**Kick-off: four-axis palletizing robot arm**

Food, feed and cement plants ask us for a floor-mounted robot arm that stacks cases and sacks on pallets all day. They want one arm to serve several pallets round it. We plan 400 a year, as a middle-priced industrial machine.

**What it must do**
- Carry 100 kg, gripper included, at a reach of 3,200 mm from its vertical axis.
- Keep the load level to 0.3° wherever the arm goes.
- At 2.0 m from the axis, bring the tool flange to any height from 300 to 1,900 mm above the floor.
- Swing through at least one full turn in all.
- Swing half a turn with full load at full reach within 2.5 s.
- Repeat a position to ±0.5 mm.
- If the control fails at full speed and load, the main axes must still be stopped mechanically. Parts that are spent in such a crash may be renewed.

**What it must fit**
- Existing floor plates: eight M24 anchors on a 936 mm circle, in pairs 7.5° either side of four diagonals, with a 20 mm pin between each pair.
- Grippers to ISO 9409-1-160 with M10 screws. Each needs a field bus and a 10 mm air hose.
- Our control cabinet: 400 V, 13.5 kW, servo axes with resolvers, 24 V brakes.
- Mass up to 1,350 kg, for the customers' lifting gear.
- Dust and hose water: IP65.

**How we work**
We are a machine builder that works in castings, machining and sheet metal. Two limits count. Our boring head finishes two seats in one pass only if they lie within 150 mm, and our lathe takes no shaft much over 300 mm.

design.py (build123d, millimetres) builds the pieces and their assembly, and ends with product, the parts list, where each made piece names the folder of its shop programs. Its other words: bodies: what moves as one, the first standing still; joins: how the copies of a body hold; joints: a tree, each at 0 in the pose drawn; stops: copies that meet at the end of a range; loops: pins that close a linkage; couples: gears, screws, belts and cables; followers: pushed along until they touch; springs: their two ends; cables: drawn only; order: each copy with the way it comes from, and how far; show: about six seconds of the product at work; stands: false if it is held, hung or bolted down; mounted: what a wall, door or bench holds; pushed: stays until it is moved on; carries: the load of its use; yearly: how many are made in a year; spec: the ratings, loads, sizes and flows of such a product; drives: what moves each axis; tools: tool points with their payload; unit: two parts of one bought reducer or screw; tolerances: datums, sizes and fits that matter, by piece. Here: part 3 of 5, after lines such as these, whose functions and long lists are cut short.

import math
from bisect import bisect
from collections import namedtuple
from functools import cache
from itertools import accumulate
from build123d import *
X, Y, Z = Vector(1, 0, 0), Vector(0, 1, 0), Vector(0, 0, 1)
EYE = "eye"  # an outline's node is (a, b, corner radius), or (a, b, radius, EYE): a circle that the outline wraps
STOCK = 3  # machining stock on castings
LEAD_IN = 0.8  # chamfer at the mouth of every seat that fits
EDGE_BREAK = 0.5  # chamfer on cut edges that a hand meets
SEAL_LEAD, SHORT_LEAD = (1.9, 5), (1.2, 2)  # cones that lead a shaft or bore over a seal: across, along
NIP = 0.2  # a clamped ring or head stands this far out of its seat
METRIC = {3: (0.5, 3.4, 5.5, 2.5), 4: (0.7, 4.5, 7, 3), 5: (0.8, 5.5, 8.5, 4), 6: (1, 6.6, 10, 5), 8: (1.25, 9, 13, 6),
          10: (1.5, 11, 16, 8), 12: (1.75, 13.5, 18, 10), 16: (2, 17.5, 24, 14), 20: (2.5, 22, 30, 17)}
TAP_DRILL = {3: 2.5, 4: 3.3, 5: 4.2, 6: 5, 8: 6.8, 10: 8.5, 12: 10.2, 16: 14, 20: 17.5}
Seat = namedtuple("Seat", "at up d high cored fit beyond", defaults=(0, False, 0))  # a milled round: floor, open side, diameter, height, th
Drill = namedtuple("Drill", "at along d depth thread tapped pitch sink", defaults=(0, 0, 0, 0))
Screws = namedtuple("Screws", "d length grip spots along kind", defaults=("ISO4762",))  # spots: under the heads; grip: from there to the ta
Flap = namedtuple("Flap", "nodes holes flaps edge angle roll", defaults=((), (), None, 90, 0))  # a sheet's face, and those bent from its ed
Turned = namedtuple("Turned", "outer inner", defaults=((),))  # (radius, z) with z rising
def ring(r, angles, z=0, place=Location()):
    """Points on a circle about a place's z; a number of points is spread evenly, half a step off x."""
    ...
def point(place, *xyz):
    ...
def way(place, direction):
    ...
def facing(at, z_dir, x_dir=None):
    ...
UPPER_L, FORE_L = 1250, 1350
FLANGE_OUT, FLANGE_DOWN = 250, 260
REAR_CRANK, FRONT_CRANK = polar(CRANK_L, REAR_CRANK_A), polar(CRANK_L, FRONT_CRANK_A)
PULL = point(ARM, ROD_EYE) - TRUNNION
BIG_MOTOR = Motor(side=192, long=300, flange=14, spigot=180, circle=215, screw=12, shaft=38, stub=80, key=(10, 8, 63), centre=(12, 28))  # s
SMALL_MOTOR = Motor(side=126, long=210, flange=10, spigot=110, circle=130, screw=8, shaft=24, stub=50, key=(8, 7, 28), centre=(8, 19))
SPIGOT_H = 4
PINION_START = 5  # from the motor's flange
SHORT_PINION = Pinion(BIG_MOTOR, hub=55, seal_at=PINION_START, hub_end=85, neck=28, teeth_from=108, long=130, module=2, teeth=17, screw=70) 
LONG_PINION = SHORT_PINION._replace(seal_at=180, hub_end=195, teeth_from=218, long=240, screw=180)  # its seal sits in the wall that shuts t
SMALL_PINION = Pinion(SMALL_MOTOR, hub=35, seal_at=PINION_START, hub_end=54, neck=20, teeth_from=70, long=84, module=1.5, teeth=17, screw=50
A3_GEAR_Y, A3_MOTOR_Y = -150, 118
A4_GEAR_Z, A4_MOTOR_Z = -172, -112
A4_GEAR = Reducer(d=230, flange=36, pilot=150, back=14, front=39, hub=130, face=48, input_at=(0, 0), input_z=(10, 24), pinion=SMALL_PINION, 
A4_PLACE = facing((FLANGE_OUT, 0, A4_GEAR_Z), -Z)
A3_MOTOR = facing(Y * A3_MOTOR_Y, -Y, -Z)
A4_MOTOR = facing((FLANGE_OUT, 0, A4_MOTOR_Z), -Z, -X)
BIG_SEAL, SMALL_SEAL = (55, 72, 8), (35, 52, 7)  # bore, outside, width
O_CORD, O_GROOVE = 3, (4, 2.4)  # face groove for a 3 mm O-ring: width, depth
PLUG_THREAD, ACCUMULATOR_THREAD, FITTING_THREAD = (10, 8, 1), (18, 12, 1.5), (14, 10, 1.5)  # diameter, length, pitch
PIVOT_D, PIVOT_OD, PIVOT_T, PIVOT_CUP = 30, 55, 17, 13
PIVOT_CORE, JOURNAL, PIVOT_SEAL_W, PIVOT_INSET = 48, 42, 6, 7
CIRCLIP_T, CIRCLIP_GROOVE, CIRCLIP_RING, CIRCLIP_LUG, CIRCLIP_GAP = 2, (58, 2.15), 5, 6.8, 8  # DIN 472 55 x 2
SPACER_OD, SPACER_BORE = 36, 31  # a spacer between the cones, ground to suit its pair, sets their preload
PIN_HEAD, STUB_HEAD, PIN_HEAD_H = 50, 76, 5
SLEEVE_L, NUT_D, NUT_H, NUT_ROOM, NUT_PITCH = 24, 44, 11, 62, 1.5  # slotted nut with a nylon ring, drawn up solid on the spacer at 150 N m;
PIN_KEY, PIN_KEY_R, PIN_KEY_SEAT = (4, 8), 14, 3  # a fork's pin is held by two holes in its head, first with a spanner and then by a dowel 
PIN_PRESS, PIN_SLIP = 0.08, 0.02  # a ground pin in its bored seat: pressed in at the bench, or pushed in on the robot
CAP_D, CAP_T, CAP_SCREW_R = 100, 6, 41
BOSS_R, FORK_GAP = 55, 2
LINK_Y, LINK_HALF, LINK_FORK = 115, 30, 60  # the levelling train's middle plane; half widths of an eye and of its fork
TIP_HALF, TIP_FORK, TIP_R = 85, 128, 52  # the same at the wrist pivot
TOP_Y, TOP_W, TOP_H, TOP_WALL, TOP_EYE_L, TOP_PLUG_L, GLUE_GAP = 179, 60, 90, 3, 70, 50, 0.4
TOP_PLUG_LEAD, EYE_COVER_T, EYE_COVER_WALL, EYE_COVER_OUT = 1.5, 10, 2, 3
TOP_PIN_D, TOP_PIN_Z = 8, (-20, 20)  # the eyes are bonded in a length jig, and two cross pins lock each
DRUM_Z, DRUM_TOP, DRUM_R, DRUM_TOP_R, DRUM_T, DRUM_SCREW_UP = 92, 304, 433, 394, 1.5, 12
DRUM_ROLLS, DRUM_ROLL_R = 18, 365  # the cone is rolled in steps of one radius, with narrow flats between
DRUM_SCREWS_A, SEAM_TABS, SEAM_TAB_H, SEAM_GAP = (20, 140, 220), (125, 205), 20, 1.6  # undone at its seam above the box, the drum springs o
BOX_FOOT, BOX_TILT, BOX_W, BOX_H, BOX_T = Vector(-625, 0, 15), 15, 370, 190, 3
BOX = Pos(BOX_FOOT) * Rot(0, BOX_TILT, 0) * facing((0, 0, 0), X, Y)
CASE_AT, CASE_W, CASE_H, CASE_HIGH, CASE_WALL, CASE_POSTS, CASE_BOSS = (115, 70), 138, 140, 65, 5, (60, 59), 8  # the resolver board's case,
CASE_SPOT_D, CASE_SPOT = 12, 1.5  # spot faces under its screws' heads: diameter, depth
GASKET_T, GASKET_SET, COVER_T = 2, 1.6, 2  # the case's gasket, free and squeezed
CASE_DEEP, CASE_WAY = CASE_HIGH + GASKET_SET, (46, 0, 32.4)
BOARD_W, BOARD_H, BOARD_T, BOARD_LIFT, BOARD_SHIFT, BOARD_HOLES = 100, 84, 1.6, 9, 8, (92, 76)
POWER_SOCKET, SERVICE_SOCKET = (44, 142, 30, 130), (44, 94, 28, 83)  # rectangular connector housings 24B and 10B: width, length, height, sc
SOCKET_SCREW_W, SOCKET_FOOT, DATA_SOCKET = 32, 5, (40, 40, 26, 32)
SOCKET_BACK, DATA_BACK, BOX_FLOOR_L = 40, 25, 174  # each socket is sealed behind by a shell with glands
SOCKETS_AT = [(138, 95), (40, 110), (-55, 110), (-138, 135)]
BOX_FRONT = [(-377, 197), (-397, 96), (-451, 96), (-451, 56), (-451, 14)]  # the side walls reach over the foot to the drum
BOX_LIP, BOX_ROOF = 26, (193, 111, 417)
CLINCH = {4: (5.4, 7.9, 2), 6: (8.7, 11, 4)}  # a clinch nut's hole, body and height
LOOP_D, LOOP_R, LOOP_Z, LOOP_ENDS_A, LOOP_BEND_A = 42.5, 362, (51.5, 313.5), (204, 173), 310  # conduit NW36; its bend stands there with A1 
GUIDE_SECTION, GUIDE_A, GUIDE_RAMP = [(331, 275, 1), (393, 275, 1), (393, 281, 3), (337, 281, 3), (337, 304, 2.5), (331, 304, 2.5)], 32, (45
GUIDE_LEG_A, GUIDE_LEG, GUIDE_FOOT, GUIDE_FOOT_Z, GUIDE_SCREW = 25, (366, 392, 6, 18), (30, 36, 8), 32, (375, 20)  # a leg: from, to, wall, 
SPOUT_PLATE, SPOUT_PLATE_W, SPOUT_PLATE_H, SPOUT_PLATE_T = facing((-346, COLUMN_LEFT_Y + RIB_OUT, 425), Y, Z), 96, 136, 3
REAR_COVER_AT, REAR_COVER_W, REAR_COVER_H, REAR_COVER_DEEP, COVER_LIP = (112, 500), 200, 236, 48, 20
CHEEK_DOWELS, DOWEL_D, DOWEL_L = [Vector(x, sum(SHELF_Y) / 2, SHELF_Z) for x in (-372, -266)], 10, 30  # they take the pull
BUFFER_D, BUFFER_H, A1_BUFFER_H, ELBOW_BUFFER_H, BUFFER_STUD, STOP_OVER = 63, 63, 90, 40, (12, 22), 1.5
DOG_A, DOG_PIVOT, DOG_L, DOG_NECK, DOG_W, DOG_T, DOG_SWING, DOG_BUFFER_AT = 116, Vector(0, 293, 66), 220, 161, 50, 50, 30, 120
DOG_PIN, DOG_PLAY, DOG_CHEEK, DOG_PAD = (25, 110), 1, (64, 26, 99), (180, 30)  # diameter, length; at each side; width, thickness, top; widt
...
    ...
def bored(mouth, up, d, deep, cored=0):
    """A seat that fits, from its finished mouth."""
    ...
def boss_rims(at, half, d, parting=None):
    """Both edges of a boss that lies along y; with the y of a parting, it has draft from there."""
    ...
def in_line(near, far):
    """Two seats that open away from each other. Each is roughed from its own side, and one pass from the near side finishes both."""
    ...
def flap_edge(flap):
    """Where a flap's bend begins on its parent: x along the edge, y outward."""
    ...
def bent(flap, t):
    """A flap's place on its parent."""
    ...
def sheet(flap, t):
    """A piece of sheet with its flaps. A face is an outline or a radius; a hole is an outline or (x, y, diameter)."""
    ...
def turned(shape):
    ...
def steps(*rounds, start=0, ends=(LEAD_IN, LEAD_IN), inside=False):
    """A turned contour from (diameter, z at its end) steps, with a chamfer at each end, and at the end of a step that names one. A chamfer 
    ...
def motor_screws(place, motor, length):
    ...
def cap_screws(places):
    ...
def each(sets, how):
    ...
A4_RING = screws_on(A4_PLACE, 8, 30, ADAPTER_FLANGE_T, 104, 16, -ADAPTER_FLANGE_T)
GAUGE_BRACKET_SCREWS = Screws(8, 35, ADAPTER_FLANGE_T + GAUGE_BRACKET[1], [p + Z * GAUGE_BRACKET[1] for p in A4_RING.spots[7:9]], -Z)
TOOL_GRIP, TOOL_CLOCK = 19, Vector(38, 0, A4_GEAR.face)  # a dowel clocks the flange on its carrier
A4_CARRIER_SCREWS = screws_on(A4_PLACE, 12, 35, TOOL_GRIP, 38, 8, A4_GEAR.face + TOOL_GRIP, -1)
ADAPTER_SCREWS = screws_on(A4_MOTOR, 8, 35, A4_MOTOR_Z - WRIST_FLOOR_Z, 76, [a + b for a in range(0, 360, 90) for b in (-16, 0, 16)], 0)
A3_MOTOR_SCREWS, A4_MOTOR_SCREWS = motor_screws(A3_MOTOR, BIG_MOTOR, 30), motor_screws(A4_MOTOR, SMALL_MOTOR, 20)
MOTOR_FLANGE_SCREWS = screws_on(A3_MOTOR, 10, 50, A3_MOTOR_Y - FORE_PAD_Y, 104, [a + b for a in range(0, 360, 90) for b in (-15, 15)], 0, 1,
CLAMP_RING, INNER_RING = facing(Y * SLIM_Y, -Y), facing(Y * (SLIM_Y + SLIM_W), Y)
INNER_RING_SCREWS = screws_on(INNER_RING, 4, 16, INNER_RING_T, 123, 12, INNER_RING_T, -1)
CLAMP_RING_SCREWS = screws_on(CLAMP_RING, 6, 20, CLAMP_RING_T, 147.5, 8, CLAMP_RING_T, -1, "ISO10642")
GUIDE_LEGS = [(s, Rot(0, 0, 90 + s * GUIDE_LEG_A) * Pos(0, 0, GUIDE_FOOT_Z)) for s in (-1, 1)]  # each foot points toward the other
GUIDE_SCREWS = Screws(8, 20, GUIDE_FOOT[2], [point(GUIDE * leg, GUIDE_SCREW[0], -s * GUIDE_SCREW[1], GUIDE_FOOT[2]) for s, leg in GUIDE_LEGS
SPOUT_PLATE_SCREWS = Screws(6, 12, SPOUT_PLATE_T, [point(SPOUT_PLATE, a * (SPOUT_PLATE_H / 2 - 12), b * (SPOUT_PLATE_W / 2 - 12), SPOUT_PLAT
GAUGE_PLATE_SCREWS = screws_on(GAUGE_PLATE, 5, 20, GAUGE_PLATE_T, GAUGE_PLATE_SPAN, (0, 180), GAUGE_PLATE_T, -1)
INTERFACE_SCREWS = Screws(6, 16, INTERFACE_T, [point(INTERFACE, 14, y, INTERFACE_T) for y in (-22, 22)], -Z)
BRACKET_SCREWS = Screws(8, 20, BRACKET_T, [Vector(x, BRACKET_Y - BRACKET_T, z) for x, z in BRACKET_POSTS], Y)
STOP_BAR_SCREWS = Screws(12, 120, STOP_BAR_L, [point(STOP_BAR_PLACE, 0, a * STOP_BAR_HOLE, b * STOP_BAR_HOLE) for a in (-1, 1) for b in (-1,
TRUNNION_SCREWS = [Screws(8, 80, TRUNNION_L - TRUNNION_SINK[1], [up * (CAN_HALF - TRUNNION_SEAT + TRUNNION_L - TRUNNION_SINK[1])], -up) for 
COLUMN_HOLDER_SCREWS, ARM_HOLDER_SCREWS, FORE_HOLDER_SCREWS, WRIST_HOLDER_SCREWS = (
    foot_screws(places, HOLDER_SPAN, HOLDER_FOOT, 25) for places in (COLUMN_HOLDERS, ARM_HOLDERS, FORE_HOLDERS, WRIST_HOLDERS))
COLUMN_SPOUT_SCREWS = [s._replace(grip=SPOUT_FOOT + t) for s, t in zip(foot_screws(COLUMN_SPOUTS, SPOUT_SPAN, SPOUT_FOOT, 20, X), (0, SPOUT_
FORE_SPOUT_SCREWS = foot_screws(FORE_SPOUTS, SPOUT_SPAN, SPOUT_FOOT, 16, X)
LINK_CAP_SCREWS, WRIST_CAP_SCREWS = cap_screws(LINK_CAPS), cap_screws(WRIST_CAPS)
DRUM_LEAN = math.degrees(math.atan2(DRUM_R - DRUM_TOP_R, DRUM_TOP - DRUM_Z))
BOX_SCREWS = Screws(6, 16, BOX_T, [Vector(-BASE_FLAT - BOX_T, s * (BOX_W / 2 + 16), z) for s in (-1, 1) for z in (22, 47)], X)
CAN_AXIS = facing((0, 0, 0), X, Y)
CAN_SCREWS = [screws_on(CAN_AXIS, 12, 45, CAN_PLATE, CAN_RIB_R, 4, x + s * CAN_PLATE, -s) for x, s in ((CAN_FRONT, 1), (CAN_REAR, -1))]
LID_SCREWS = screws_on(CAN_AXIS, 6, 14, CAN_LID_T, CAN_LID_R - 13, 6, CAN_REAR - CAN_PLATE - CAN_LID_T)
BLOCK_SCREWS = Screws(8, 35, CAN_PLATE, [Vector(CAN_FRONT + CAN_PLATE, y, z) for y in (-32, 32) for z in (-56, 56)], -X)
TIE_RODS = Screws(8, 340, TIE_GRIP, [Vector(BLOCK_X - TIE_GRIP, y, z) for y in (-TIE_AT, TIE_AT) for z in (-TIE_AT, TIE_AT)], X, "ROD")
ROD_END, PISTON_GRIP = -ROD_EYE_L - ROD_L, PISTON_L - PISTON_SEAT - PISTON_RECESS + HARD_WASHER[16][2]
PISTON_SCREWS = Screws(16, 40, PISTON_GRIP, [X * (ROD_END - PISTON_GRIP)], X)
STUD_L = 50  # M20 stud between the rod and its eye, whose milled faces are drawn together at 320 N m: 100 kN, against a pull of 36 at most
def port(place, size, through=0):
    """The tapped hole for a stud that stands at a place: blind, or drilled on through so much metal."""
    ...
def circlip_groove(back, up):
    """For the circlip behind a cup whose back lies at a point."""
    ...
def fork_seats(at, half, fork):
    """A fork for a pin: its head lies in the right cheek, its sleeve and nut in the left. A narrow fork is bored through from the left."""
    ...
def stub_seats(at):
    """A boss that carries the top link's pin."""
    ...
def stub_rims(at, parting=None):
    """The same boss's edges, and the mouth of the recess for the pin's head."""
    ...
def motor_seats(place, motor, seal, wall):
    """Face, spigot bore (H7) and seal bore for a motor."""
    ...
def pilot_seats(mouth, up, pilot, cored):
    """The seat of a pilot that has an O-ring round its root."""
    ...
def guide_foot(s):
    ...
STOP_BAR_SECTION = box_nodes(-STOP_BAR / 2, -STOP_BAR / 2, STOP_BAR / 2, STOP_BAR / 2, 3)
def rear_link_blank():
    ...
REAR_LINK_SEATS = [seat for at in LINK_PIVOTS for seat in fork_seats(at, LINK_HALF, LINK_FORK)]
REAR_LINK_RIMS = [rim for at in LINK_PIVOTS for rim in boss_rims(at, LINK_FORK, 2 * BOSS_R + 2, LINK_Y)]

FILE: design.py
REAR_LINK_TOOLING, REAR_LINK_HOLES = tooling(REAR_CLAMPING, Y, 2 * REAR_WEB + 1), each(LINK_CAP_SCREWS, tapped)


def make_rear_link():
    return machined(rear_link_blank(), REAR_LINK_TOOLING, REAR_LINK_SEATS, REAR_LINK_RIMS, REAR_LINK_HOLES)

@cache
def wrist_blank():
    out, wide, inner, wall = FLANGE_OUT, TIP_FORK - 2, TIP_HALF + FORK_GAP, WRIST_WALL
    cup = lambda x, r, rear, corner: [(x, 0, r, EYE), (rear, r, corner), (rear, -r, corner)]
    low, belly, high = cup(out, WRIST_LOW_R, out - WRIST_LOW_R, WRIST_LOW_R - 4), cup(out, wide, 70, 50), cup(out + WRIST_LEAN, wide, 70, 50)
    (rim_x, rim_z, rise), pad = WRIST_RIM, SMALL_MOTOR.side / 2
    with BuildPart() as wrist:
        add([plan(low, WRIST_FLOOR_Z - STOCK, -55, to=belly), plan(belly, -55, 140, to=high)])
        add(side([(-100, rim_z - 160 * math.tan(math.radians(rise)), 0), (500, rim_z + (500 - rim_x) * math.tan(math.radians(rise)), 0), (500, 300, 0), (-100, 300, 0)], -200, 200), mode=Mode.SUBTRACT)
        sweep = lambda grow: plan(belly, -55, 140, to=high, grow=grow) + plan(high, 140, 285, to=[(345, 35, wide - 35, EYE), (70, wide, 50), (70, 70 - wide, 50)], grow=grow)
        add((sweep(-0.5) - sweep(-wall)) & across(HORN_SWEEP, out + 30, 450))
        add([side(HORN, inner, wide + 1, edge=(3, 9)), side(RIGHT_CHEEK, -inner, -wide - 1, edge=(3, 9))])
        add([rod(Y * (inner * s), Y * s, 2 * TIP_R + 2, TIP_FORK + STOCK - inner) for s in (-1, 1)])
        add(rod(FRONT_CRANK + Y * (LINK_Y - LINK_HALF - STOCK), Y, 2 * BOSS_R + 2, 2 * (LINK_HALF + STOCK)))
        add(plan(box_nodes(-16, -70, 16, 70, 12), 0, -30, edge=(3, 3)).moved(WRIST_HOLDERS[0]))
        add(rod(point(WRIST_BOSS, 0, 0, -16), way(WRIST_BOSS, Z), 32, 16, 3, 3))
        floor, room = cup(out, 92, out - 92, 88), cup(out, wide - wall, 128, 50)
        add([plan(floor, A4_MOTOR_Z, -55, to=room), plan(room, -55, 150, to=cup(out + WRIST_LEAN, wide - wall - 8, 128, 50))], mode=Mode.SUBTRACT)
        add(side([(-80, -140, 0), (40, -140, 0), (112, -60, 40), (112, -14, 8), (135, -8, 0), (135, 200, 0), (-80, 200, 0)], -inner, inner), mode=Mode.SUBTRACT)
        add([side(pocket, inner - 1, wide - wall, edge=(0, 3)) for pocket in HORN_POCKETS], mode=Mode.SUBTRACT)
        add([side(HORN_WINDOW, 70, 150), side(SIDE_WINDOW, -70, -150) - plan(box_nodes(-18, -72, 18, 72, 12), 2, -40).moved(WRIST_HOLDERS[0]), across(FRONT_WINDOW, out + 70, 450)], mode=Mode.SUBTRACT)
        add([plan(box_nodes(2, -34, 28, 34, 8), 0, -34).moved(INTERFACE), plan(box_nodes(-pad, -pad, pad, pad, 14), 2, -STOCK).moved(A4_MOTOR)])
        add(rod(A4_MOTOR.position + Z * 10, -Z, SMALL_SEAL[0], 50), mode=Mode.SUBTRACT)
    return wrist.part


WRIST_UNDER = Vector(FLANGE_OUT, 0, WRIST_FLOOR_Z)
WRIST_SEATS = [*fork_seats(Vector(), TIP_HALF, TIP_FORK), *stub_seats(FRONT_CRANK), faced(WRIST_UNDER, -Z, 2 * WRIST_LOW_R + 12, SMALL_SEAL[0]),
               *pilot_seats(WRIST_UNDER, -Z, ADAPTER_PILOT, SMALL_SEAL[0]),
               faced(A4_MOTOR.position, Z, SMALL_MOTOR.side + 12, SMALL_SEAL[0]), *(faced(p, Z, 50) for p in ring(SMALL_MOTOR.side / 2, 4, 0, A4_MOTOR)),
               *motor_seats(A4_MOTOR, SMALL_MOTOR, SMALL_SEAL, A4_MOTOR_Z - WRIST_FLOOR_Z - ADAPTER_PILOT[1])[1:]]
WRIST_RIMS = [*boss_rims(Vector(), TIP_FORK, 2 * TIP_R + 2), *stub_rims(FRONT_CRANK)]
WRIST_TOOLING = tooling(HORN_CLAMPING, Y, WRIST_WALL + 2)
WRIST_HOLES = [*each(WRIST_CAP_SCREWS + WRIST_HOLDER_SCREWS, tapped), *clear(ADAPTER_SCREWS), *tapped(A4_MOTOR_SCREWS), *tapped(INTERFACE_SCREWS),
               Drill(WRIST_DRAIN.position, way(WRIST_DRAIN, Z), WRIST_DRAIN_D, WRIST_DRAIN_L)]


def make_wrist_housing():
    return machined(wrist_blank(), WRIST_TOOLING, WRIST_SEATS, WRIST_RIMS, WRIST_HOLES)


@cache
def canister_blank():
    start, length = CAN_REAR - STOCK, CAN_FRONT - CAN_REAR + 2 * STOCK
    with BuildPart() as canister:
        add(rod(X * start, X, 2 * CAN_R, length))
        add(lathed(box_nodes(CAN_R - 5, CAN_BAND[0], CAN_R + 3, CAN_BAND[1], 2), CAN_AXIS))
        rib = [(CAN_R - 12, -52, 0), (CAN_R + 2, -CAN_RIB - 2, 12), (CAN_RIB_R, 0, CAN_RIB, EYE), (CAN_R + 2, CAN_RIB + 2, 12), (CAN_R - 12, 52, 0)]
        add([plan(rib, start, start + length).moved(CAN_AXIS * Rot(0, 0, a)) for a in range(45, 360, 90)])
        add(rod(X * start, X, 2 * (CAN_R - CAN_WALL), length), mode=Mode.SUBTRACT)
        add([rod(Y * (s * (CAN_HALF + STOCK)), -Y * s, 84, TRUNNION_SEAT + STOCK + 8, 6, 5) for s in (-1, 1)])
        add([rod(Y * (s * (CAN_HALF - TRUNNION_SEAT)), -Y * s, 26, TRUNNION_FLOOR, 4, 3) for s in (-1, 1)])
    return canister.part


CANISTER_SEATS = [*(faced(X * x, up, 2 * (CAN_RIB_R + CAN_RIB) + 4, 2 * (CAN_R - CAN_WALL)) for x, up in ((CAN_FRONT, X), (CAN_REAR, -X))),
                  *(seat for up in (-Y, Y) for seat in (faced(up * CAN_HALF, up, 88), bored(up * CAN_HALF, up, BALL_D, TRUNNION_SEAT)))]
CANISTER_HOLES = each(CAN_SCREWS + TRUNNION_SCREWS, tapped)


def make_canister():
    return machined(canister_blank(), CANISTER_SEATS, CANISTER_HOLES)


CASE_POST_SPOTS = [(a * CASE_POSTS[0], b * CASE_POSTS[1]) for a in (-1, 1) for b in (-1, 1)]
CASE_RIM = box_nodes(-CASE_H / 2, -CASE_W / 2, CASE_H / 2, CASE_W / 2, 9)
CASE_CORNER = [(CASE_H / 2 - CASE_WALL, CASE_POSTS[1] - CASE_BOSS, 5), (CASE_POSTS[0] - CASE_BOSS, CASE_POSTS[1] - CASE_BOSS, 7), (CASE_POSTS[0] - CASE_BOSS, CASE_W / 2 - CASE_WALL, 5)]
CASE_ROOM = [(a * x, b * y, r) for a, b in ((1, 1), (-1, 1), (-1, -1), (1, -1)) for x, y, r in CASE_CORNER[::a * b]]
CASE_SEATS = [Seat(Vector(*p, CASE_SPOT), -Z, CASE_SPOT_D, CASE_SPOT) for p in CASE_POST_SPOTS]
CASE_FIXING_HOLES = [Drill(seat.at, Z, METRIC[6][1], CASE_HIGH) for seat in CASE_SEATS]


def board_case_blank(stock=STOCK):
    """A tub with a boss in each corner; its screws pass outside the gasket's inner edge."""
    with BuildPart() as case:
        add(plan(CASE_RIM, CASE_HIGH + stock, 0, edge=(0, 3), draft=DRAFT, parting=CASE_HIGH))
        add(plan(CASE_ROOM, CASE_HIGH + STOCK, CASE_WALL, edge=(0, 2.5), draft=DRAFT), mode=Mode.SUBTRACT)
    return case.part


def make_board_case():
    return machined(board_case_blank(0), CASE_SEATS, CASE_FIXING_HOLES)


# ======== Turned pieces ========

def pin_shape(half, fork):
    return Turned(steps((PIN_HEAD, PIN_HEAD_H - fork), (JOURNAL - PIN_SLIP, PIVOT_INSET - half, SHORT_LEAD), (PIVOT_D, half - PIVOT_INSET + SLEEVE_L + NUT_H + 1), start=-fork - NIP, ends=(0.5, 1.2)))


LINK_PIN, WRIST_PIN = pin_shape(LINK_HALF, LINK_FORK), pin_shape(TIP_HALF, TIP_FORK)
TOP_SEAT = TOP_Y - TOP_W / 2 + PIVOT_INSET  # y of the right cone's back
TOP_NUT = TOP_SEAT + 2 * PIVOT_T + CIRCLIP_T
STUB_Y = LINK_Y - LINK_HALF
STUB_PIN = Turned(steps((STUB_HEAD, PIN_HEAD_H), (JOURNAL + PIN_PRESS, TOP_SEAT - STUB_Y, SHORT_LEAD), (PIVOT_D, TOP_NUT + NUT_H + 1 - STUB_Y), ends=(0.5, 1.2)))
tube_shape = lambda bore, od, long: Turned(steps((od, long), ends=(0.3, 0.3)), steps((bore, long), ends=(0.4, 0.4), inside=True))
PULLER_HOLE = [thread((0, 0, 0), Z, 8, 14)]
spanner_holes = lambda shape: [Drill(p, Z, PIN_KEY[0] + 0.2, PIN_KEY[1] - PIN_KEY_SEAT + 2) for p in ring(PIN_KEY_R, (45, 225), shape.outer[0][1])]
spacer_shape = lambda half: tube_shape(SPACER_BORE, SPACER_OD, 2 * (half - PIVOT_INSET - PIVOT_T))
SLEEVE = Turned(steps((JOURNAL - 0.04, SLEEVE_L), ends=(SHORT_LEAD, SHORT_LEAD)), steps((PIVOT_D + 0.04, SLEEVE_L), ends=(0.5, 0.5), inside=True))
CAP = Turned(steps((CAP_D, CAP_T), ends=(0, 1.2)))
CAP_HOLES = clear(cap_screws([Location()])[0])
CAP_KEY_HOLES = [Drill(p, Z, PIN_KEY[0], PIN_KEY_SEAT + 0.6) for p in ring(PIN_KEY_R, [-45])]
TRUNNION_PIN = Turned(steps((BALL_D - PIN_SLIP, TRUNNION_L)), steps((METRIC[8][1], TRUNNION_L - TRUNNION_SINK[1]), (TRUNNION_SINK[0], TRUNNION_L), ends=(0, 0), inside=True))
STOP_PIN_SHAPE = Turned(steps((STOP_PIN_D + 0.05, STOP_PIN.Z + STOP_PIN_SEAT - STOP_PIN_Z), ends=(2, SHORT_LEAD)))
post_shape = lambda high: Turned(steps((POST_D + 0.04, 0), (POST_BODY, high), start=-POST_SEAT))
EYE_PIN_L = EYE_PIN_Y[1] - EYE_PIN_Y[0]
EYE_PIN = Turned(steps((EYE_PIN_HEAD[0], EYE_PIN_HEAD[1]), (BALL_D - 0.03, EYE_PIN_L)), steps((METRIC[12][1], EYE_PIN_L), ends=(0, 0), inside=True))
BARREL_STEP = (BARREL_OD - 2 * O_GROOVE[1], 4)  # room for its O-ring
BARREL = Turned(steps((BARREL_OD, BARREL_L - BARREL_STEP[1]), (BARREL_STEP[0], BARREL_L), ends=(0.5, 0.5)), steps((CYLINDER_BORE, BARREL_L), ends=(0.5, SEAL_LEAD), inside=True))
PISTON = Turned(steps((CYLINDER_BORE - 0.1, PISTON_L)), steps((30, PISTON_RECESS), (METRIC[16][1], PISTON_L - PISTON_SEAT), (ROD_D + 0.04, PISTON_L), ends=(0.5, SHORT_LEAD), inside=True))
PISTON_ROD = Turned(steps((ROD_D, ROD_L), ends=(0.5, 0)))
ROD_GROOVE = (ROD_D - 2 * O_GROOVE[1], ROD_RING_AT, ROD_RING_AT + O_GROOVE[0])
ROD_HOLES = [thread(Z * ROD_L, -Z, 20, STUD_L / 2 + 4), *tapped(within(CAN_AXIS * Pos(0, 0, ROD_END), PISTON_SCREWS))]
GLAND = Turned(steps((GLAND_D - 0.03, GLAND_L - GLAND_COLLAR[1]), (GLAND_COLLAR[0] - 0.4, GLAND_L), (GLAND_NOSE, GLAND_L + GLAND_NOSE_L), ends=(0.2, LEAD_IN)),  # square edges back the seal's heel
               steps((ROD_D + 0.08, GLAND_L + GLAND_NOSE_L - WIPER[1]), (WIPER[0], GLAND_L + GLAND_NOSE_L), ends=(0.15, 0.5), inside=True))
GLAND_GROOVE = (GLAND_NOSE - 2 * BEAD_H, GLAND_L + CAN_PLATE + BEAD_AT, GLAND_L + CAN_PLATE + BEAD_AT + BEAD_W)  # diameter, from, to
FLANGE_T = A3_MOTOR_Y - FORE_PAD_Y
SLIM_Z = A3_MOTOR_Y - SLIM_Y
MOTOR_FLANGE = Turned(steps((MOTOR_FLANGE_NECK, SLIM_Z - SLIM_W + NIP), (SLIM_D, SLIM_Z), (MOTOR_FLANGE_D, FLANGE_T), (FORE_PILOT[0] - 0.1, FLANGE_T + FORE_PILOT[1])),
                      steps((BIG_MOTOR.spigot, PINION_START), (MOTOR_FLANGE_BORE, FLANGE_T + FORE_PILOT[1]), inside=True))
MOTOR_FLANGE.outer[3:4] = [(SLIM_D / 2 - 0.5, SLIM_Z - SLIM_W + NIP), (SLIM_D / 2, SLIM_Z - SLIM_W + NIP + 0.5)]  # leads the bearing on
MOTOR_FLANGE_HOLES = [*clear(within(A3_MOTOR, MOTOR_FLANGE_SCREWS)), *shallow(within(A3_MOTOR, A3_MOTOR_SCREWS)), *tapped(within(A3_MOTOR, INNER_RING_SCREWS))]
ADAPTER_TOP = A4_GEAR_Z - WRIST_FLOOR_Z
ADAPTER = Turned(steps((ADAPTER_PILOT[0] - 0.1, ADAPTER_TOP), (2 * ADAPTER_NECK_R, -ADAPTER_FLANGE_T), (A4_GEAR.d, 0), start=ADAPTER_TOP - ADAPTER_PILOT[1]),
                 steps((60, -A4_GEAR.back - 1), (A4_GEAR.pilot, 0), start=ADAPTER_TOP - ADAPTER_PILOT[1], inside=True))
ADAPTER_HOLES = [*clear(within(A4_PLACE, A4_RING)), *tapped(within(A4_PLACE, ADAPTER_SCREWS)), port(A4_FILLER, PLUG_THREAD, ADAPTER_NECK_R - 28)]
TOOL_FROM, TOOL_TO = A4_GEAR_Z - TOOL_TOP, A4_GEAR_Z + FLANGE_DOWN
TOOL_FLANGE = Turned(steps((TOOL_D, TOOL_TO), start=TOOL_FROM, ends=(1.5, 1.5)),
                     steps((A4_GEAR.hub, A4_GEAR.face), (40, A4_GEAR.face + TOOL_GRIP), (TOOL_PILOT[0], TOOL_TO), start=TOOL_FROM, inside=True))
TOOL_HOLES = [*clear(within(A4_PLACE, A4_CARRIER_SCREWS)), *(thread(p, -Z, 10, 20) for p in ring(TOOL_PCD / 2, 6, TOOL_TO)), Drill(Vector(TOOL_PCD / 2, 0, TOOL_TO), -Z, TOOL_DOWEL, 14),
              Drill(TOOL_CLOCK, Z, DOWEL_D, TOOL_GRIP + 1), Drill(Vector(-TOOL_D / 2, 0, GAUGE_BRACKET[3]), X, 2, NOTCH_D / 2 + 1, sink=NOTCH_D)]


def make_link_pin():
    return machined(turned(LINK_PIN), spanner_holes(LINK_PIN))


def make_wrist_pin():
    return machined(turned(WRIST_PIN), spanner_holes(WRIST_PIN))


def make_top_link_pin():
    return machined(turned(STUB_PIN), PULLER_HOLE)


def make_pin_sleeve():
    return turned(SLEEVE)


def make_link_spacer():
    return turned(spacer_shape(LINK_HALF))


def make_wrist_spacer():
    return turned(spacer_shape(TIP_HALF))


def make_pivot_cap():
    return machined(turned(CAP), CAP_HOLES, CAP_KEY_HOLES)


def make_trunnion_pin():
    return turned(TRUNNION_PIN)


def make_stop_pin():
    return turned(STOP_PIN_SHAPE)


def zero_post(high):
    with BuildPart() as post:
        add(turned(post_shape(high)))
        add(lathed([(0, high - NOTCH_D / 2), (NOTCH_D / 2, high), (0, high)]), mode=Mode.SUBTRACT)
    return post.part


def make_zero_post():
    return zero_post(POST_H)


def make_long_zero_post():
    return zero_post(LONG_POST_H)


def make_piston_rod():
    (groove, start, end), (flats, long), neck = ROD_GROOVE, ROD_FLATS, ROD_NECK[0] / 2
    floor = ROD_L - long - ROD_RUN_OUT
    with BuildPart() as shaft:
        add(turned(PISTON_ROD))
        add([tube(groove, ROD_D + 2, start, end), lathed([(neck, floor, ROD_RUN_OUT), (ROD_D, floor), (ROD_D, ROD_L + 1), (neck, ROD_L + 1)])], mode=Mode.SUBTRACT)
        add([plan(box_nodes(-ROD_D, flats / 2, ROD_D, ROD_D), ROD_L - long, ROD_L + 1).rotate(Axis.Z, a) for a in (0, 180)], mode=Mode.SUBTRACT)
    return machined(shaft.part, ROD_HOLES)


def make_eye_pin():
    return turned(EYE_PIN)


def make_cylinder_barrel():
    return turned(BARREL)


def make_piston():
    groove, start, wide = PISTON_SEAL
    with BuildPart() as piston:
        add(turned(PISTON))
        add(tube(groove, CYLINDER_BORE + 2, start, start + wide + SEAL_ROOM), mode=Mode.SUBTRACT)
    return piston.part


def make_rod_gland():
    groove, start, end = GLAND_GROOVE
    with BuildPart() as gland:
        add(turned(GLAND))
        add(tube(groove, GLAND_NOSE + 2, start, end), mode=Mode.SUBTRACT)
    return gland.part


def make_motor_flange():
    return machined(turned(MOTOR_FLANGE), MOTOR_FLANGE_HOLES)


def make_wrist_adapter():
    return machined(turned(ADAPTER), ADAPTER_HOLES)


def make_tool_flange():
    return machined(turned(TOOL_FLANGE), TOOL_HOLES)


def teeth(module, count, play=0.0):
    """An involute outline of 20 degrees, a tooth on x; play makes it larger all round."""
    pitch = module * count / 2
    base, root, tip = pitch * math.cos(math.radians(20)), pitch - 1.25 * module + play, pitch + module + play
    involute = lambda r: math.tan(math.acos(min(base / r, 1))) - math.acos(min(base / r, 1))
    flank = [(r, math.pi / (2 * count) + involute(pitch) - involute(r) + play / pitch) for r in (root, base, (base + pitch) / 2, pitch, (pitch + tip) / 2, tip)]
    sides = [*((r, -a) for r, a in flank), *reversed(flank)]
    return [(r * math.cos(k * math.tau / count + a), r * math.sin(k * math.tau / count + a), 0) for k in range(count) for r, a in sides]


def pinion_shape(p):
    return Turned(steps((p.hub, p.hub_end, SEAL_LEAD), (p.neck, p.teeth_from), (p.module * (p.teeth + 2), p.long), start=PINION_START, ends=(0.5, 0)),
                  steps((p.motor.shaft + 0.02, p.motor.stub), (METRIC[p.motor.centre[0]][1], p.long), start=PINION_START, ends=(0.5, 0), inside=True))


def keyway(motor):
    """DIN 6885: width, from the axis to its floor, and where it ends."""
    return motor.key[0], motor.shaft / 2 + 3.3, 10 + motor.key[2] + 2


def pinion(p):
    wide, deep, end = keyway(p.motor)
    with BuildPart() as piece:
        add(turned(pinion_shape(p)))
        add(tube(p.neck - 4, p.hub, p.teeth_from, p.long + 1) - plan(teeth(p.module, p.teeth), p.teeth_from - 1, p.long + 2), mode=Mode.SUBTRACT)
        add(plan(box_nodes(0, -wide / 2, deep, wide / 2), 0, end), mode=Mode.SUBTRACT)
    return piece.part


def make_short_pinion():
    return pinion(SHORT_PINION)


def make_long_pinion():
    return pinion(LONG_PINION)


def make_small_pinion():
    return pinion(SMALL_PINION)


# ======== Sawn and milled pieces ========

TOP_TUBE_L = FORE_L - 2 * TOP_EYE_L
TOP_EYE = [(0, 0, TOP_H / 2, EYE), (TOP_EYE_L, -TOP_H / 2, 0), (TOP_EYE_L, TOP_H / 2, 0)]
TOP_PLUG = box_nodes(*(s * (v / 2 - TOP_WALL - GLUE_GAP) for s in (-1, 1) for v in (TOP_W, TOP_H)), 3)
TOP_NUT_SINK = TOP_Y + TOP_W / 2 - TOP_NUT + 1
TOP_CLIP_Y = PIVOT_INSET + PIVOT_T + CIRCLIP_T - TOP_W / 2  # one circlip lies between the two cups
TOP_EYE_SEATS = [bored(Y * (TOP_W / 2), Y, NUT_ROOM, TOP_NUT_SINK), circlip_groove(Y * TOP_CLIP_Y, Y),
                 *in_line(bored(Y * (TOP_W / 2 - TOP_NUT_SINK), Y, PIVOT_OD, TOP_W / 2 - TOP_NUT_SINK - TOP_CLIP_Y + 0.5), bored(Y * (-TOP_W / 2), -Y, PIVOT_OD, TOP_CLIP_Y + TOP_W / 2))]
cross_holes = lambda *spots: [Drill(Vector(x, -TOP_W / 2, z), Y, TOP_PIN_D, TOP_W + 1) for x in spots for z in TOP_PIN_Z]
TOP_EYE_HOLES, TOP_TUBE_HOLES = cross_holes(TOP_EYE_L + TOP_PLUG_L / 2), cross_holes(TOP_PLUG_L / 2, TOP_TUBE_L - TOP_PLUG_L / 2)


def make_top_link_tube():
    with BuildPart() as link:
        with BuildSketch(Plane.YZ):
            RectangleRounded(TOP_W, TOP_H, TOP_WALL + 1)
            RectangleRounded(TOP_W - 2 * TOP_WALL, TOP_H - 2 * TOP_WALL, 1, mode=Mode.SUBTRACT)
        extrude(amount=TOP_TUBE_L)
    return machined(link.part, TOP_TUBE_HOLES)


def make_top_link_eye():
    end = TOP_EYE_L + TOP_PLUG_L
    with BuildPart() as eye:
        add([side(TOP_EYE, -TOP_W / 2, TOP_W / 2), across(TOP_PLUG, TOP_EYE_L, end - TOP_PLUG_LEAD), across(TOP_PLUG, end - TOP_PLUG_LEAD, end, draft=45)])
    return machined(eye.part, TOP_EYE_SEATS, TOP_EYE_HOLES)


STOP_BAR_HOLES = [*clear(within(STOP_BAR_PLACE, STOP_BAR_SCREWS)), port(STOP_BAR_PLACE.inverse() * SHUT_BUFFER, BUFFER_STUD)]


def make_elbow_stop():
    return machined(across(STOP_BAR_SECTION, 0, STOP_BAR_L), STOP_BAR_HOLES)


rod_eye_side = lambda long=ROD_EYE_L: [(0, 0, ROD_EYE_R, EYE), (-50, 20, 10), (-long, 20, 0), (-long, -20, 0), (-50, -20, 10)]
ROD_EYE_SEATS = [bored(Y * (-ROD_EYE_W / 2), -Y, BALL_SEAT, (ROD_EYE_W + BALL_RING_W) / 2), Seat(Y * (ROD_EYE_W / 2 + 0.5), -Y, BALL_SPHERE + 3, (ROD_EYE_W - BALL_RING_W) / 2 + 0.5)]
ROD_EYE_HOLES = [thread(-X * ROD_EYE_L, X, 20, STUD_L / 2 + 4)]

def make_rod_eye():
    return machined(side(rod_eye_side(), -ROD_EYE_W / 2, ROD_EYE_W / 2), ROD_EYE_SEATS, ROD_EYE_HOLES)


BLOCK_SEATS = [bored(X * BLOCK_X, -X, BARREL_OD + 0.06, BARREL_SEAT), Seat(X * (CAN_FRONT - GLAND_COLLAR[1]), X, *GLAND_COLLAR),
               bored(X * (CAN_FRONT - GLAND_COLLAR[1]), X, GLAND_D, GLAND_L - GLAND_COLLAR[1] + ROD_SEAL_W + SEAL_ROOM),
               Seat(X * (BLOCK_X + BARREL_SEAT - 0.5), X, CHAMBER_D, CAN_FRONT - BLOCK_X - BARREL_SEAT - GLAND_L - ROD_SEAL_W - SEAL_ROOM + 0.5)]
BLOCK_PLUGS = [facing((OIL_WAY_X, 0, s * BLOCK_H / 2), Z * s) for s in (-1, 1)]
ACCUMULATORS = [facing((BLOCK_X, 0, s * PORT_Z), -X) for s in (-1, 1)]
FITTINGS = [facing((CAN_FRONT, 0, s * PORT_Z), X) for s in (-1, 1)]
BLOCK_HOLES = [*(Drill(p.position, way(p, -Z), 8, BLOCK_H / 2 - CHAMBER_D / 2 + 2) for p in BLOCK_PLUGS), *(Drill(p.position, X, 8, CAN_FRONT - BLOCK_X) for p in ACCUMULATORS),
               *(port(p, PLUG_THREAD) for p in BLOCK_PLUGS), *(port(p, ACCUMULATOR_THREAD) for p in ACCUMULATORS), *(port(p, FITTING_THREAD) for p in FITTINGS),
               *tapped(BLOCK_SCREWS), *tapped(TIE_RODS)]


def make_cylinder_head():
    return machined(across(box_nodes(-BLOCK_W / 2, -BLOCK_H / 2, BLOCK_W / 2, BLOCK_H / 2), BLOCK_X, CAN_FRONT), BLOCK_SEATS, BLOCK_HOLES)


# ======== Sheet and plate ========

def hole_of(screws, place):
    return [(p.X, p.Y, METRIC[screws.d][1]) for p in within(place, screws).spots]


def tray(w, h, t, sides, ends, holes=(), lip=None):
    """A face of w x h outside with four flaps; the two sides may carry a lip."""
    a, b = w / 2 - 2 * t, h / 2 - 2 * t
    corners = [(-a, -b), (a, -b), (a, b), (-a, b)]
    flaps = [Flap(box_nodes(0, 0, 2 * (b if k % 2 else a), sides if k % 2 else ends), (), [lip] if lip and k % 2 else (), (corners[k], corners[(k + 1) % 4])) for k in range(4)]
    return Flap(box_nodes(-a, -b, a, b), holes, flaps)


def box_wall(left):
    """A side wall of the connector box with its screw lip."""
    back = (Pos(BOX_FOOT) * Rot(0, BOX_TILT, 0)).inverse()
    spots = [(0, 0), (BOX_H, 0), *((p.Z, p.X - 2 * BOX_T) for p in (point(back, x, 0, z) for x, z in BOX_FRONT))]
    spots = [(BOX_H - s, t) for s, t in spots] if left else spots
    (_, top), (_, bottom) = BOX_FRONT[-2:]
    lip_holes = [(top - p.Z if left else p.Z - bottom, abs(p.Y) - BOX_W / 2 - BOX_T, METRIC[BOX_SCREWS.d][1]) for p in BOX_SCREWS.spots[:2]]
    lip = Flap(box_nodes(0, 0, top - bottom, BOX_LIP), lip_holes, (), tuple(spots[-2:][::-1 if left else 1]), -90)
    holes = [] if left else [(CASE_AT[0] + x, CASE_AT[1] + y, d) for x, y, d in (CASE_WAY, *((*p, CLINCH[6][0]) for p in CASE_POST_SPOTS), *((*p, STANDOFF_D) for p in BOARD_SPOTS))]
    half = BOX_W / 2 - 2 * BOX_T
    return Flap([(*p, 0) for p in spots[::-1 if left else 1]], holes, [lip], ((half, 0), (half, BOX_H)) if left else ((-half, BOX_H), (-half, 0)))


STANDOFF_D = 4.2  # the board stands on clinched standoffs, whose threads are sealed
BOARD_SPOTS = [(a * BOARD_HOLES[1] / 2 - BOARD_SHIFT, b * BOARD_HOLES[0] / 2) for a in (-1, 1) for b in (-1, 1)]
SOCKETS = [POWER_SOCKET, SERVICE_SOCKET, SERVICE_SOCKET, DATA_SOCKET]
PANEL_HALF = BOX_W / 2 - 2 * BOX_T
socket_spots = lambda at, size: [(at[0] + a * SOCKET_SCREW_W / 2, at[1] + b * size[3] / 2) for a in (-1, 1) for b in (-1, 1)]
SOCKET_SPOTS = [p for at, size in zip(SOCKETS_AT, SOCKETS) for p in socket_spots(at, size)]
BOX_SHEET = Flap(box_nodes(-PANEL_HALF, 0, PANEL_HALF, BOX_H),
                 [*(box_nodes(x - 18, y - s[3] / 2 + 9, x + 18, y + s[3] / 2 - 9, 3) for (x, y), s in zip(SOCKETS_AT[:3], SOCKETS)), (*SOCKETS_AT[3], 24), *((*p, CLINCH[4][0]) for p in SOCKET_SPOTS)],
                 [box_wall(True), box_wall(False), Flap(box_nodes(0, 0, 2 * PANEL_HALF, BOX_FLOOR_L), (), (), ((-PANEL_HALF, 0), (PANEL_HALF, 0)), 90 + BOX_TILT),
                  Flap([(0, 0, 0), (2 * PANEL_HALF, 0, 0), (2 * PANEL_HALF, BOX_ROOF[0], 0), (PANEL_HALF, *BOX_ROOF[1:]), (0, BOX_ROOF[0], 0)], (), (),
                       ((PANEL_HALF, BOX_H), (-PANEL_HALF, BOX_H)), 90 - BOX_TILT)])
SOCKET_SCREWS = Screws(4, 10, SOCKET_FOOT, [Vector(*p, -SOCKET_FOOT) for p in SOCKET_SPOTS], Z)
CASE = BOX * bent(BOX_SHEET.flaps[1], BOX_T) * Pos(*CASE_AT)  # on the outer face of the right wall, z inward
BOARD = CASE * Pos(-BOARD_SHIFT, 0, -BOARD_LIFT) * Rot(180, 0, 90)
CASE_SCREWS = Screws(6, 80, CASE_DEEP - CASE_SPOT, [point(CASE, x, y, CASE_SPOT - CASE_DEEP) for x, y in CASE_POST_SPOTS], way(CASE, Z))
BOARD_SCREWS = Screws(3, 6, BOARD_T, [point(CASE, x, y, -BOARD_LIFT - BOARD_T) for x, y in BOARD_SPOTS], way(CASE, Z))
GASKET = Flap(CASE_RIM, [CASE_ROOM, *((*p, METRIC[6][1]) for p in CASE_POST_SPOTS)])
DOG_FLARE = DOG_W / 2 + (DOG_L - 4 - DOG_NECK) * math.tan(math.radians(DOG_SWING))  # thrown over, its head turns an upright flank to the pin
DOG_PLATE = Flap([(0, 0, DOG_W / 2, EYE), (DOG_W / 2, DOG_NECK, 10), (DOG_FLARE, DOG_L - 4, 4), (0, DOG_L + 2, DOG_L), (-DOG_FLARE, DOG_L - 4, 4), (-DOG_W / 2, DOG_NECK, 10)])
DOG_SEATS = [Seat(-Z * 0.5, Z, DOG_PIN[0] + 0.5, DOG_T + 0.5)]
GAUGE_BRACKET_PLACE = A4_PLACE * facing((0, 0, -ADAPTER_FLANGE_T - GAUGE_BRACKET[1]), Z, -X)


def gauge_sheet():
    """The bracket lies on the wrist's adapter, and reaches down past the reducer to the flange's rim. Returns it with its cartridge's place."""
    wide, t, edge, down = GAUGE_BRACKET
    seat, low = TOOL_D / 2 + GAUGE_GAP + SHORT_GAUGE_REACH, down + ADAPTER_FLANGE_T + t
    leg = Flap([(0, 0, 0), (wide, 0, 0), (wide, low - 2 * t - 16, 10), (wide / 2 + 12, low - 2 * t + 14, 8), (wide / 2 - 12, low - 2 * t + 14, 8), (0, low - 2 * t - 16, 10)],
               edge=((seat - 2 * t, -wide / 2), (seat - 2 * t, wide / 2)))
    return Flap(box_nodes(edge, -wide / 2, seat - 2 * t, wide / 2), hole_of(GAUGE_BRACKET_SCREWS, GAUGE_BRACKET_PLACE), [leg]), facing((seat, 0, low), X)


GAUGE_SHEET, A4_GAUGE = gauge_sheet()
GAUGE_BRACKET_HOLES = [port(A4_GAUGE, GAUGE_THREAD)]
LIP_L, LIP_AT = REAR_COVER_H - 4 * COVER_T, REAR_COVER_DEEP - 4 * COVER_T
REAR_COVER_SHEET = tray(REAR_COVER_W, REAR_COVER_H, COVER_T, LIP_AT, REAR_COVER_DEEP - 2 * COVER_T - 0.5,
                        lip=Flap(box_nodes(0, 0, LIP_L, COVER_LIP), [(LIP_L / 2 + s * 90, 12 - COVER_T, METRIC[6][1]) for s in (-1, 1)], (), ((LIP_L, LIP_AT), (0, LIP_AT)), -90))
BRACKET_PLACE = facing(Y * BRACKET_Y, -Y)
BRACKET_SHEET = Flap(BRACKET, [*hole_of(BRACKET_SCREWS, BRACKET_PLACE), *((x, z, CONDUIT_D) for x, z in BRACKET_WAYS)])
BRACKET_HOLES = [Drill(p - Z * SPOUT_FOOT, -Z, TAP_DRILL[8], BRACKET_T + 4, 8, BRACKET_T + 3) for s in FORE_SPOUT_SCREWS for p in within(BRACKET_PLACE, s).spots]
END_OUTLINE = [node for p, q in zip(ring(CAN_RIB_R, 4), ring(1, (90, 180, 270, 0))) for node in ((p.X, p.Y, CAN_RIB + 5, EYE), (q.X * 30, q.Y * 30, CAN_R - 27, EYE))]
FRONT_PLATE = Flap(END_OUTLINE, [(0, 0, GLAND_NOSE + 1), *((0, s * PORT_Z, 46) for s in (-1, 1))])
FRONT_PLATE_PLACE, REAR_PLATE_PLACE = CAN_AXIS * Pos(0, 0, CAN_FRONT), CAN_AXIS * Pos(0, 0, CAN_REAR - CAN_PLATE)
FRONT_PLATE_HOLES = [*clear(within(FRONT_PLATE_PLACE, CAN_SCREWS[0])), *clear(within(FRONT_PLATE_PLACE, BLOCK_SCREWS))]
REAR_PLATE = Flap(END_OUTLINE, [(0, 0, 2 * CAN_WINDOW_R)])
REAR_PLATE_HOLES = [*clear(within(REAR_PLATE_PLACE, CAN_SCREWS[1])), *tapped(within(REAR_PLATE_PLACE, LID_SCREWS))]
LID = Flap(CAN_LID_R, hole_of(LID_SCREWS, CAN_AXIS))
END_PLATE = Flap(box_nodes(-BLOCK_W / 2, -BLOCK_W / 2, BLOCK_W / 2, BLOCK_W / 2, 8), [(0, 0, 30)])
END_PLATE_HOLES = [Drill(Vector(p.X, p.Y, 0), Z, METRIC[8][1], END_PLATE_T + 1) for p in within(CAN_AXIS, TIE_RODS).spots]
CLAMP_RING_SHEET = Flap(CLAMP_RING_OD / 2, [(0, 0, SLIM_OD - 6)])
CLAMP_RING_HOLES = clear(within(CLAMP_RING, CLAMP_RING_SCREWS))
INNER_RING_SHEET = Flap(MOTOR_FLANGE_D / 2, [(0, 0, MOTOR_FLANGE_NECK + 1)])
INNER_RING_HOLES = clear(within(INNER_RING, INNER_RING_SCREWS))
GAUGE_PLATE_SHEET = Flap([(s * GAUGE_PLATE_SPAN, 0, GAUGE_PLATE_R, EYE) for s in (-1, 1)])
GAUGE_PLATE_HOLES = [*clear(within(GAUGE_PLATE, GAUGE_PLATE_SCREWS)), port(Pos(0, 0, GAUGE_PLATE_T), GAUGE_THREAD)]
SPOUT_PLATE_SHEET = Flap(box_nodes(-SPOUT_PLATE_H / 2, -SPOUT_PLATE_W / 2, SPOUT_PLATE_H / 2, SPOUT_PLATE_W / 2, 8),
                         [(0, 0, CONDUIT_D + 2), *hole_of(SPOUT_PLATE_SCREWS, SPOUT_PLATE), *hole_of(COLUMN_SPOUT_SCREWS[1], SPOUT_PLATE)])


INTERFACE_EDGE = ((INTERFACE_FOOT, -INTERFACE_W / 2), (INTERFACE_FOOT, INTERFACE_W / 2))
TOOL_SOCKET_AT, AIR_AT, AIR_D = (26, 34), (68, 34), 16
TOOL_SOCKET_SPOTS = socket_spots(TOOL_SOCKET_AT, DATA_SOCKET)
INTERFACE_SHEET = Flap(box_nodes(0, -INTERFACE_W / 2, INTERFACE_FOOT, INTERFACE_W / 2), hole_of(INTERFACE_SCREWS, INTERFACE),
                       [Flap([(0, 0, 0), (INTERFACE_W, 0, 0), (INTERFACE_W, INTERFACE_H, 6), (0, INTERFACE_H, 6)],
                             [(*TOOL_SOCKET_AT, 24), (*AIR_AT, AIR_D + 0.4), *((*p, CLINCH[4][0]) for p in TOOL_SOCKET_SPOTS)], (), INTERFACE_EDGE)])
UPRIGHT = bent(INTERFACE_SHEET.flaps[0], INTERFACE_T)
TOOL_SOCKET_SCREWS = Screws(4, 10, SOCKET_FOOT, [point(UPRIGHT, *p, -SOCKET_FOOT) for p in TOOL_SOCKET_SPOTS], way(UPRIGHT, Z))


def make_interface_plate():
    return sheet(INTERFACE_SHEET, INTERFACE_T)


def make_connector_box():
    return sheet(BOX_SHEET, BOX_T)


def make_case_gasket():
    return sheet(GASKET, GASKET_T)


def make_gauge_bracket():
    return machined(sheet(GAUGE_SHEET, GAUGE_BRACKET[1]), GAUGE_BRACKET_HOLES)


def make_stop_dog():
    return machined(sheet(DOG_PLATE, DOG_T), DOG_SEATS)


def make_gauge_plate():
    return machined(sheet(GAUGE_PLATE_SHEET, GAUGE_PLATE_T), GAUGE_PLATE_HOLES)


def make_spout_plate():
    return sheet(SPOUT_PLATE_SHEET, SPOUT_PLATE_T)


def make_column_cover():
    return sheet(REAR_COVER_SHEET, COVER_T)


def make_conduit_bracket():
    return machined(sheet(BRACKET_SHEET, BRACKET_T), BRACKET_HOLES)


def end_plate(flap):
    with BuildPart() as plate:
        add(sheet(flap, CAN_PLATE))
        chamfer([edge for face in plate.faces().filter_by(Plane.XY) for edge in face.outer_wire().edges()], EDGE_BREAK)
    return plate.part


def make_canister_front_plate():
    return machined(end_plate(FRONT_PLATE), FRONT_PLATE_HOLES)


def make_canister_rear_plate():
    return machined(end_plate(REAR_PLATE), REAR_PLATE_HOLES)


def make_canister_lid():
    return sheet(LID, CAN_LID_T)


def make_cylinder_end_plate():
    return machined(sheet(END_PLATE, END_PLATE_T), END_PLATE_HOLES)


def make_clamp_ring():
    return machined(sheet(CLAMP_RING_SHEET, CLAMP_RING_T), CLAMP_RING_HOLES)


def make_inner_clamp_ring():
    return machined(sheet(INNER_RING_SHEET, INNER_RING_T), INNER_RING_HOLES)


DRUM = Pos(-DRUM_R, 0, DRUM_Z) * Rot(0, DRUM_LEAN, 0) * facing(-X * DRUM_T, X, Y)  # at the seam: x across it, y up the slope, z inward
DRUM_SLOPE, SEAM_HALF = math.hypot(DRUM_R - DRUM_TOP_R, DRUM_TOP - DRUM_Z), SEAM_GAP / 2 + 2 * DRUM_T
SEAM_L, SEAM_HOLES = SEAM_TABS[1] - SEAM_TABS[0], (15, 11)  # from the tabs' ends, and from their bends
SEAM_SCREWS = Screws(6, 14, 2 * DRUM_T + SEAM_GAP, [Vector(DRUM_T - SEAM_HALF, y + s * SEAM_HOLES[0], -DRUM_T - SEAM_HOLES[1]) for y, s in zip(SEAM_TABS, (1, -1))], X)


def drum_sheet():
    """The band from one side of its seam round to the other; each flat is laid out about its middle line."""
    step, lean = math.pi / DRUM_ROLLS, math.radians(DRUM_LEAN)
    half_turn, taper = math.asin(math.cos(lean) * math.sin(step)), math.atan(math.sin(lean) * math.tan(step))
    foot, top = (r * math.tan(step) - DRUM_ROLL_R * math.tan(half_turn) / math.cos(taper) for r in (DRUM_R, DRUM_TOP_R))
    onward, back = ((-top, DRUM_SLOPE), (-foot, 0)), flap_edge(Flap((), edge=((top, DRUM_SLOPE), (foot, 0)))).inverse()
    laid = lambda *spots: [(p.X, p.Y) for p in (point(back, *spot) for spot in spots)]
    corners = lambda spots: [(*p, 0) for p in spots]
    tab = lambda edge: Flap(box_nodes(0, 0, SEAM_L, SEAM_TAB_H), [(x, SEAM_HOLES[1], METRIC[6][1]) for x in (SEAM_HOLES[0], SEAM_L - SEAM_HOLES[0])], (), edge, -90)
    face = laid((SEAM_HALF, 0), (foot, 0), (top, DRUM_SLOPE), (SEAM_HALF, DRUM_SLOPE))
    holes, flap = [], tab(laid(*((SEAM_HALF, y) for y in reversed(SEAM_TABS))))
    for k in range(DRUM_ROLLS - 1, -1, -1):
        flap = Flap(corners(face), holes, [flap], laid(*onward) if k else onward, math.degrees(2 * half_turn), DRUM_ROLL_R)
        face = laid((foot, 0), (top, DRUM_SLOPE), *onward)
        holes = [(*laid((0, DRUM_SCREW_UP))[0], METRIC[6][1])] if (180 + 360 * k // DRUM_ROLLS) % 360 in DRUM_SCREWS_A else []
    return Flap(corners([(-SEAM_HALF, 0), (-SEAM_HALF, DRUM_SLOPE), *onward]), (), [flap, tab([(-SEAM_HALF, y) for y in SEAM_TABS])])


def make_cable_drum():
    return sheet(drum_sheet(), DRUM_T)


# ======== Bellows, loop guide and board ========

BELLOWS_L = math.floor(PULL.length - ROD_EYE_L - ROD_NECK[1] - CAN_FRONT - CAN_PLATE)


def bellows_wall(out):
    """One face of the bellows' wall, from the collar on the gland to the collar on the rod."""
    run, count = BELLOWS_L - 2 * BELLOWS_COLLAR - 6, 2 * BELLOWS_FOLDS
    fold = lambda k, first, last: first + (last - first) * (k - 1) / (count - 2)
    folds = [(fold(k, *(BELLOWS_R if k % 2 else BELLOWS_ROOT)) - 6 * (not out), BELLOWS_COLLAR + 3 + run * k / count) for k in range(1, count)]
    gland, shaft = ((d - PRESS) / 2 + BELLOWS_T * out for d in (GLAND_NOSE, ROD_D))
    bead = [] if out else [(gland, BEAD_AT), (gland - BEAD_H, BEAD_AT), (gland - BEAD_H, BEAD_AT + BEAD_W), (gland, BEAD_AT + BEAD_W)]
    return [(gland, 0), *bead, (gland, BELLOWS_COLLAR + 3 * (not out)), *folds, (shaft, BELLOWS_L - BELLOWS_COLLAR - 3 * (not out)), (shaft, BELLOWS_L)]


def make_rod_bellows():
    with BuildPart() as bellows:
        add(lathed([*bellows_wall(True), *reversed(bellows_wall(False))]))
        add([rod((crest - 12, 0, z), X, BELLOWS_VENT, 14) for crest, z in bellows_wall(True)[2::2][:BELLOWS_VENTS]], mode=Mode.SUBTRACT)
    return bellows.part


@cache
def loop_guide_blank():
    (inner, outer, wall, half), floor, (long, fall) = GUIDE_LEG, GUIDE_SECTION[0][1] + 1 - GUIDE_FOOT_Z, GUIDE_RAMP
    profile = Plane.XZ * Face(outline(GUIDE_SECTION))
    with BuildPart() as guide:
        add(sector(GUIDE_SECTION, (90 - GUIDE_A, 90 + GUIDE_A)))
        for s, leg in GUIDE_LEGS:
            add(Solid.extrude(profile, Vector(0, s * long, -fall)).rotate(Axis.Z, 90 + s * GUIDE_A))
            add([plan(box_nodes(inner, -wall / 2, outer - 1, wall / 2), 1, floor).moved(leg), plan(box_nodes(outer - wall - 1, -half, outer - 1, half, 1), 1, floor).moved(leg)])
            add(plan(guide_foot(s), -STOCK, GUIDE_FOOT[2]).moved(leg))
    return guide.part


GUIDE_FEET = within(GUIDE, GUIDE_SCREWS)
GUIDE_SEATS, GUIDE_TOOLING = [faced(p - Z * GUIDE_FOOT[2], -Z, 66) for p in GUIDE_FEET.spots], tooling(ring(LOOP_R + 20, (60, 75, 105, 120), GUIDE_SECTION[2][1]), -Z, 8)
GUIDE_HOLES = [*clear(GUIDE_FEET), *(Drill(Vector(p.X, p.Y, GUIDE_SECTION[2][1]), -Z, 15, 8) for p in GUIDE_FEET.spots)]  # screws and driver pass through its floor


def make_loop_guide():
    return machined(loop_guide_blank(), GUIDE_TOOLING, GUIDE_SEATS, GUIDE_HOLES)


def make_resolver_board():
    with BuildPart() as board:
        with BuildSketch():
            Rectangle(BOARD_W, BOARD_H)
            with GridLocations(*BOARD_HOLES, 2, 2):
                Circle(1.6, mode=Mode.SUBTRACT)
        extrude(amount=BOARD_T)
    return board.part


# ======== Bought units ========

def key_nodes(m, play=0.0):
    return [(10 + m.key[0] / 2, 0, m.key[0] / 2 + play, EYE), (10 + m.key[2] - m.key[0] / 2, 0, m.key[0] / 2 + play, EYE)]


def motor_socket(m, k):
    """The mouth of a motor's power (0) or resolver (1) socket; both point to its rear."""
    return Vector(m.side / 2 + 18, (2 * k - 1) * m.side * 0.13, -0.78 * m.long)


@cache
def make_motor_case(m):
    half, long, cut = m.side / 2, m.long, m.side - (m.circle - METRIC[m.screw][2]) / math.sqrt(2)
    octagon = [(a * u, b * v, 5) for a, b, turn in ((1, 1, 1), (-1, 1, -1), (-1, -1, 1), (1, -1, -1)) for u, v in ((half, half - cut - 2), (half - cut - 2, half))[::turn]]
    with BuildPart() as case:
        add([plan(box_nodes(-half, -half, half, half, m.side * 0.11), -m.flange, 0), rod((0, 0, 0), Z, m.spigot - 0.08, SPIGOT_H)])
        add([plan(octagon, -m.flange, -0.56 * long), plan(octagon, -0.56 * long, -0.57 * long, grow=-2), plan(octagon, -0.57 * long, -0.8 * long, edge=(0, 4))])
        add([rod(Z * (-0.8 * long), -Z, 0.86 * m.side, 0.15 * long, 8, 3), rod(Z * (-0.95 * long), -Z, 0.42 * m.side, 0.05 * long, 4, 8)])
        for k in (0, 1):
            mouth = motor_socket(m, k)
            add([rod(mouth, Z, 28 - 4 * k, 50, 6), rod(mouth + Z * 36, -X, 24 - 4 * k, 22)])
        add([room_of(h) for h in clear(motor_screws(Location(), m, 0), past=0)], mode=Mode.SUBTRACT)
        add([rod(Z * -24, -Z, 0.8 * m.side, 0.74 * long - 24), rod(Z * 5, -Z, m.shaft + 7.06, 0.8 * long + 5), rod(Z * (-0.8 * long), -Z, 0.4 * m.side, 0.11 * long)], mode=Mode.SUBTRACT)
    return case.part
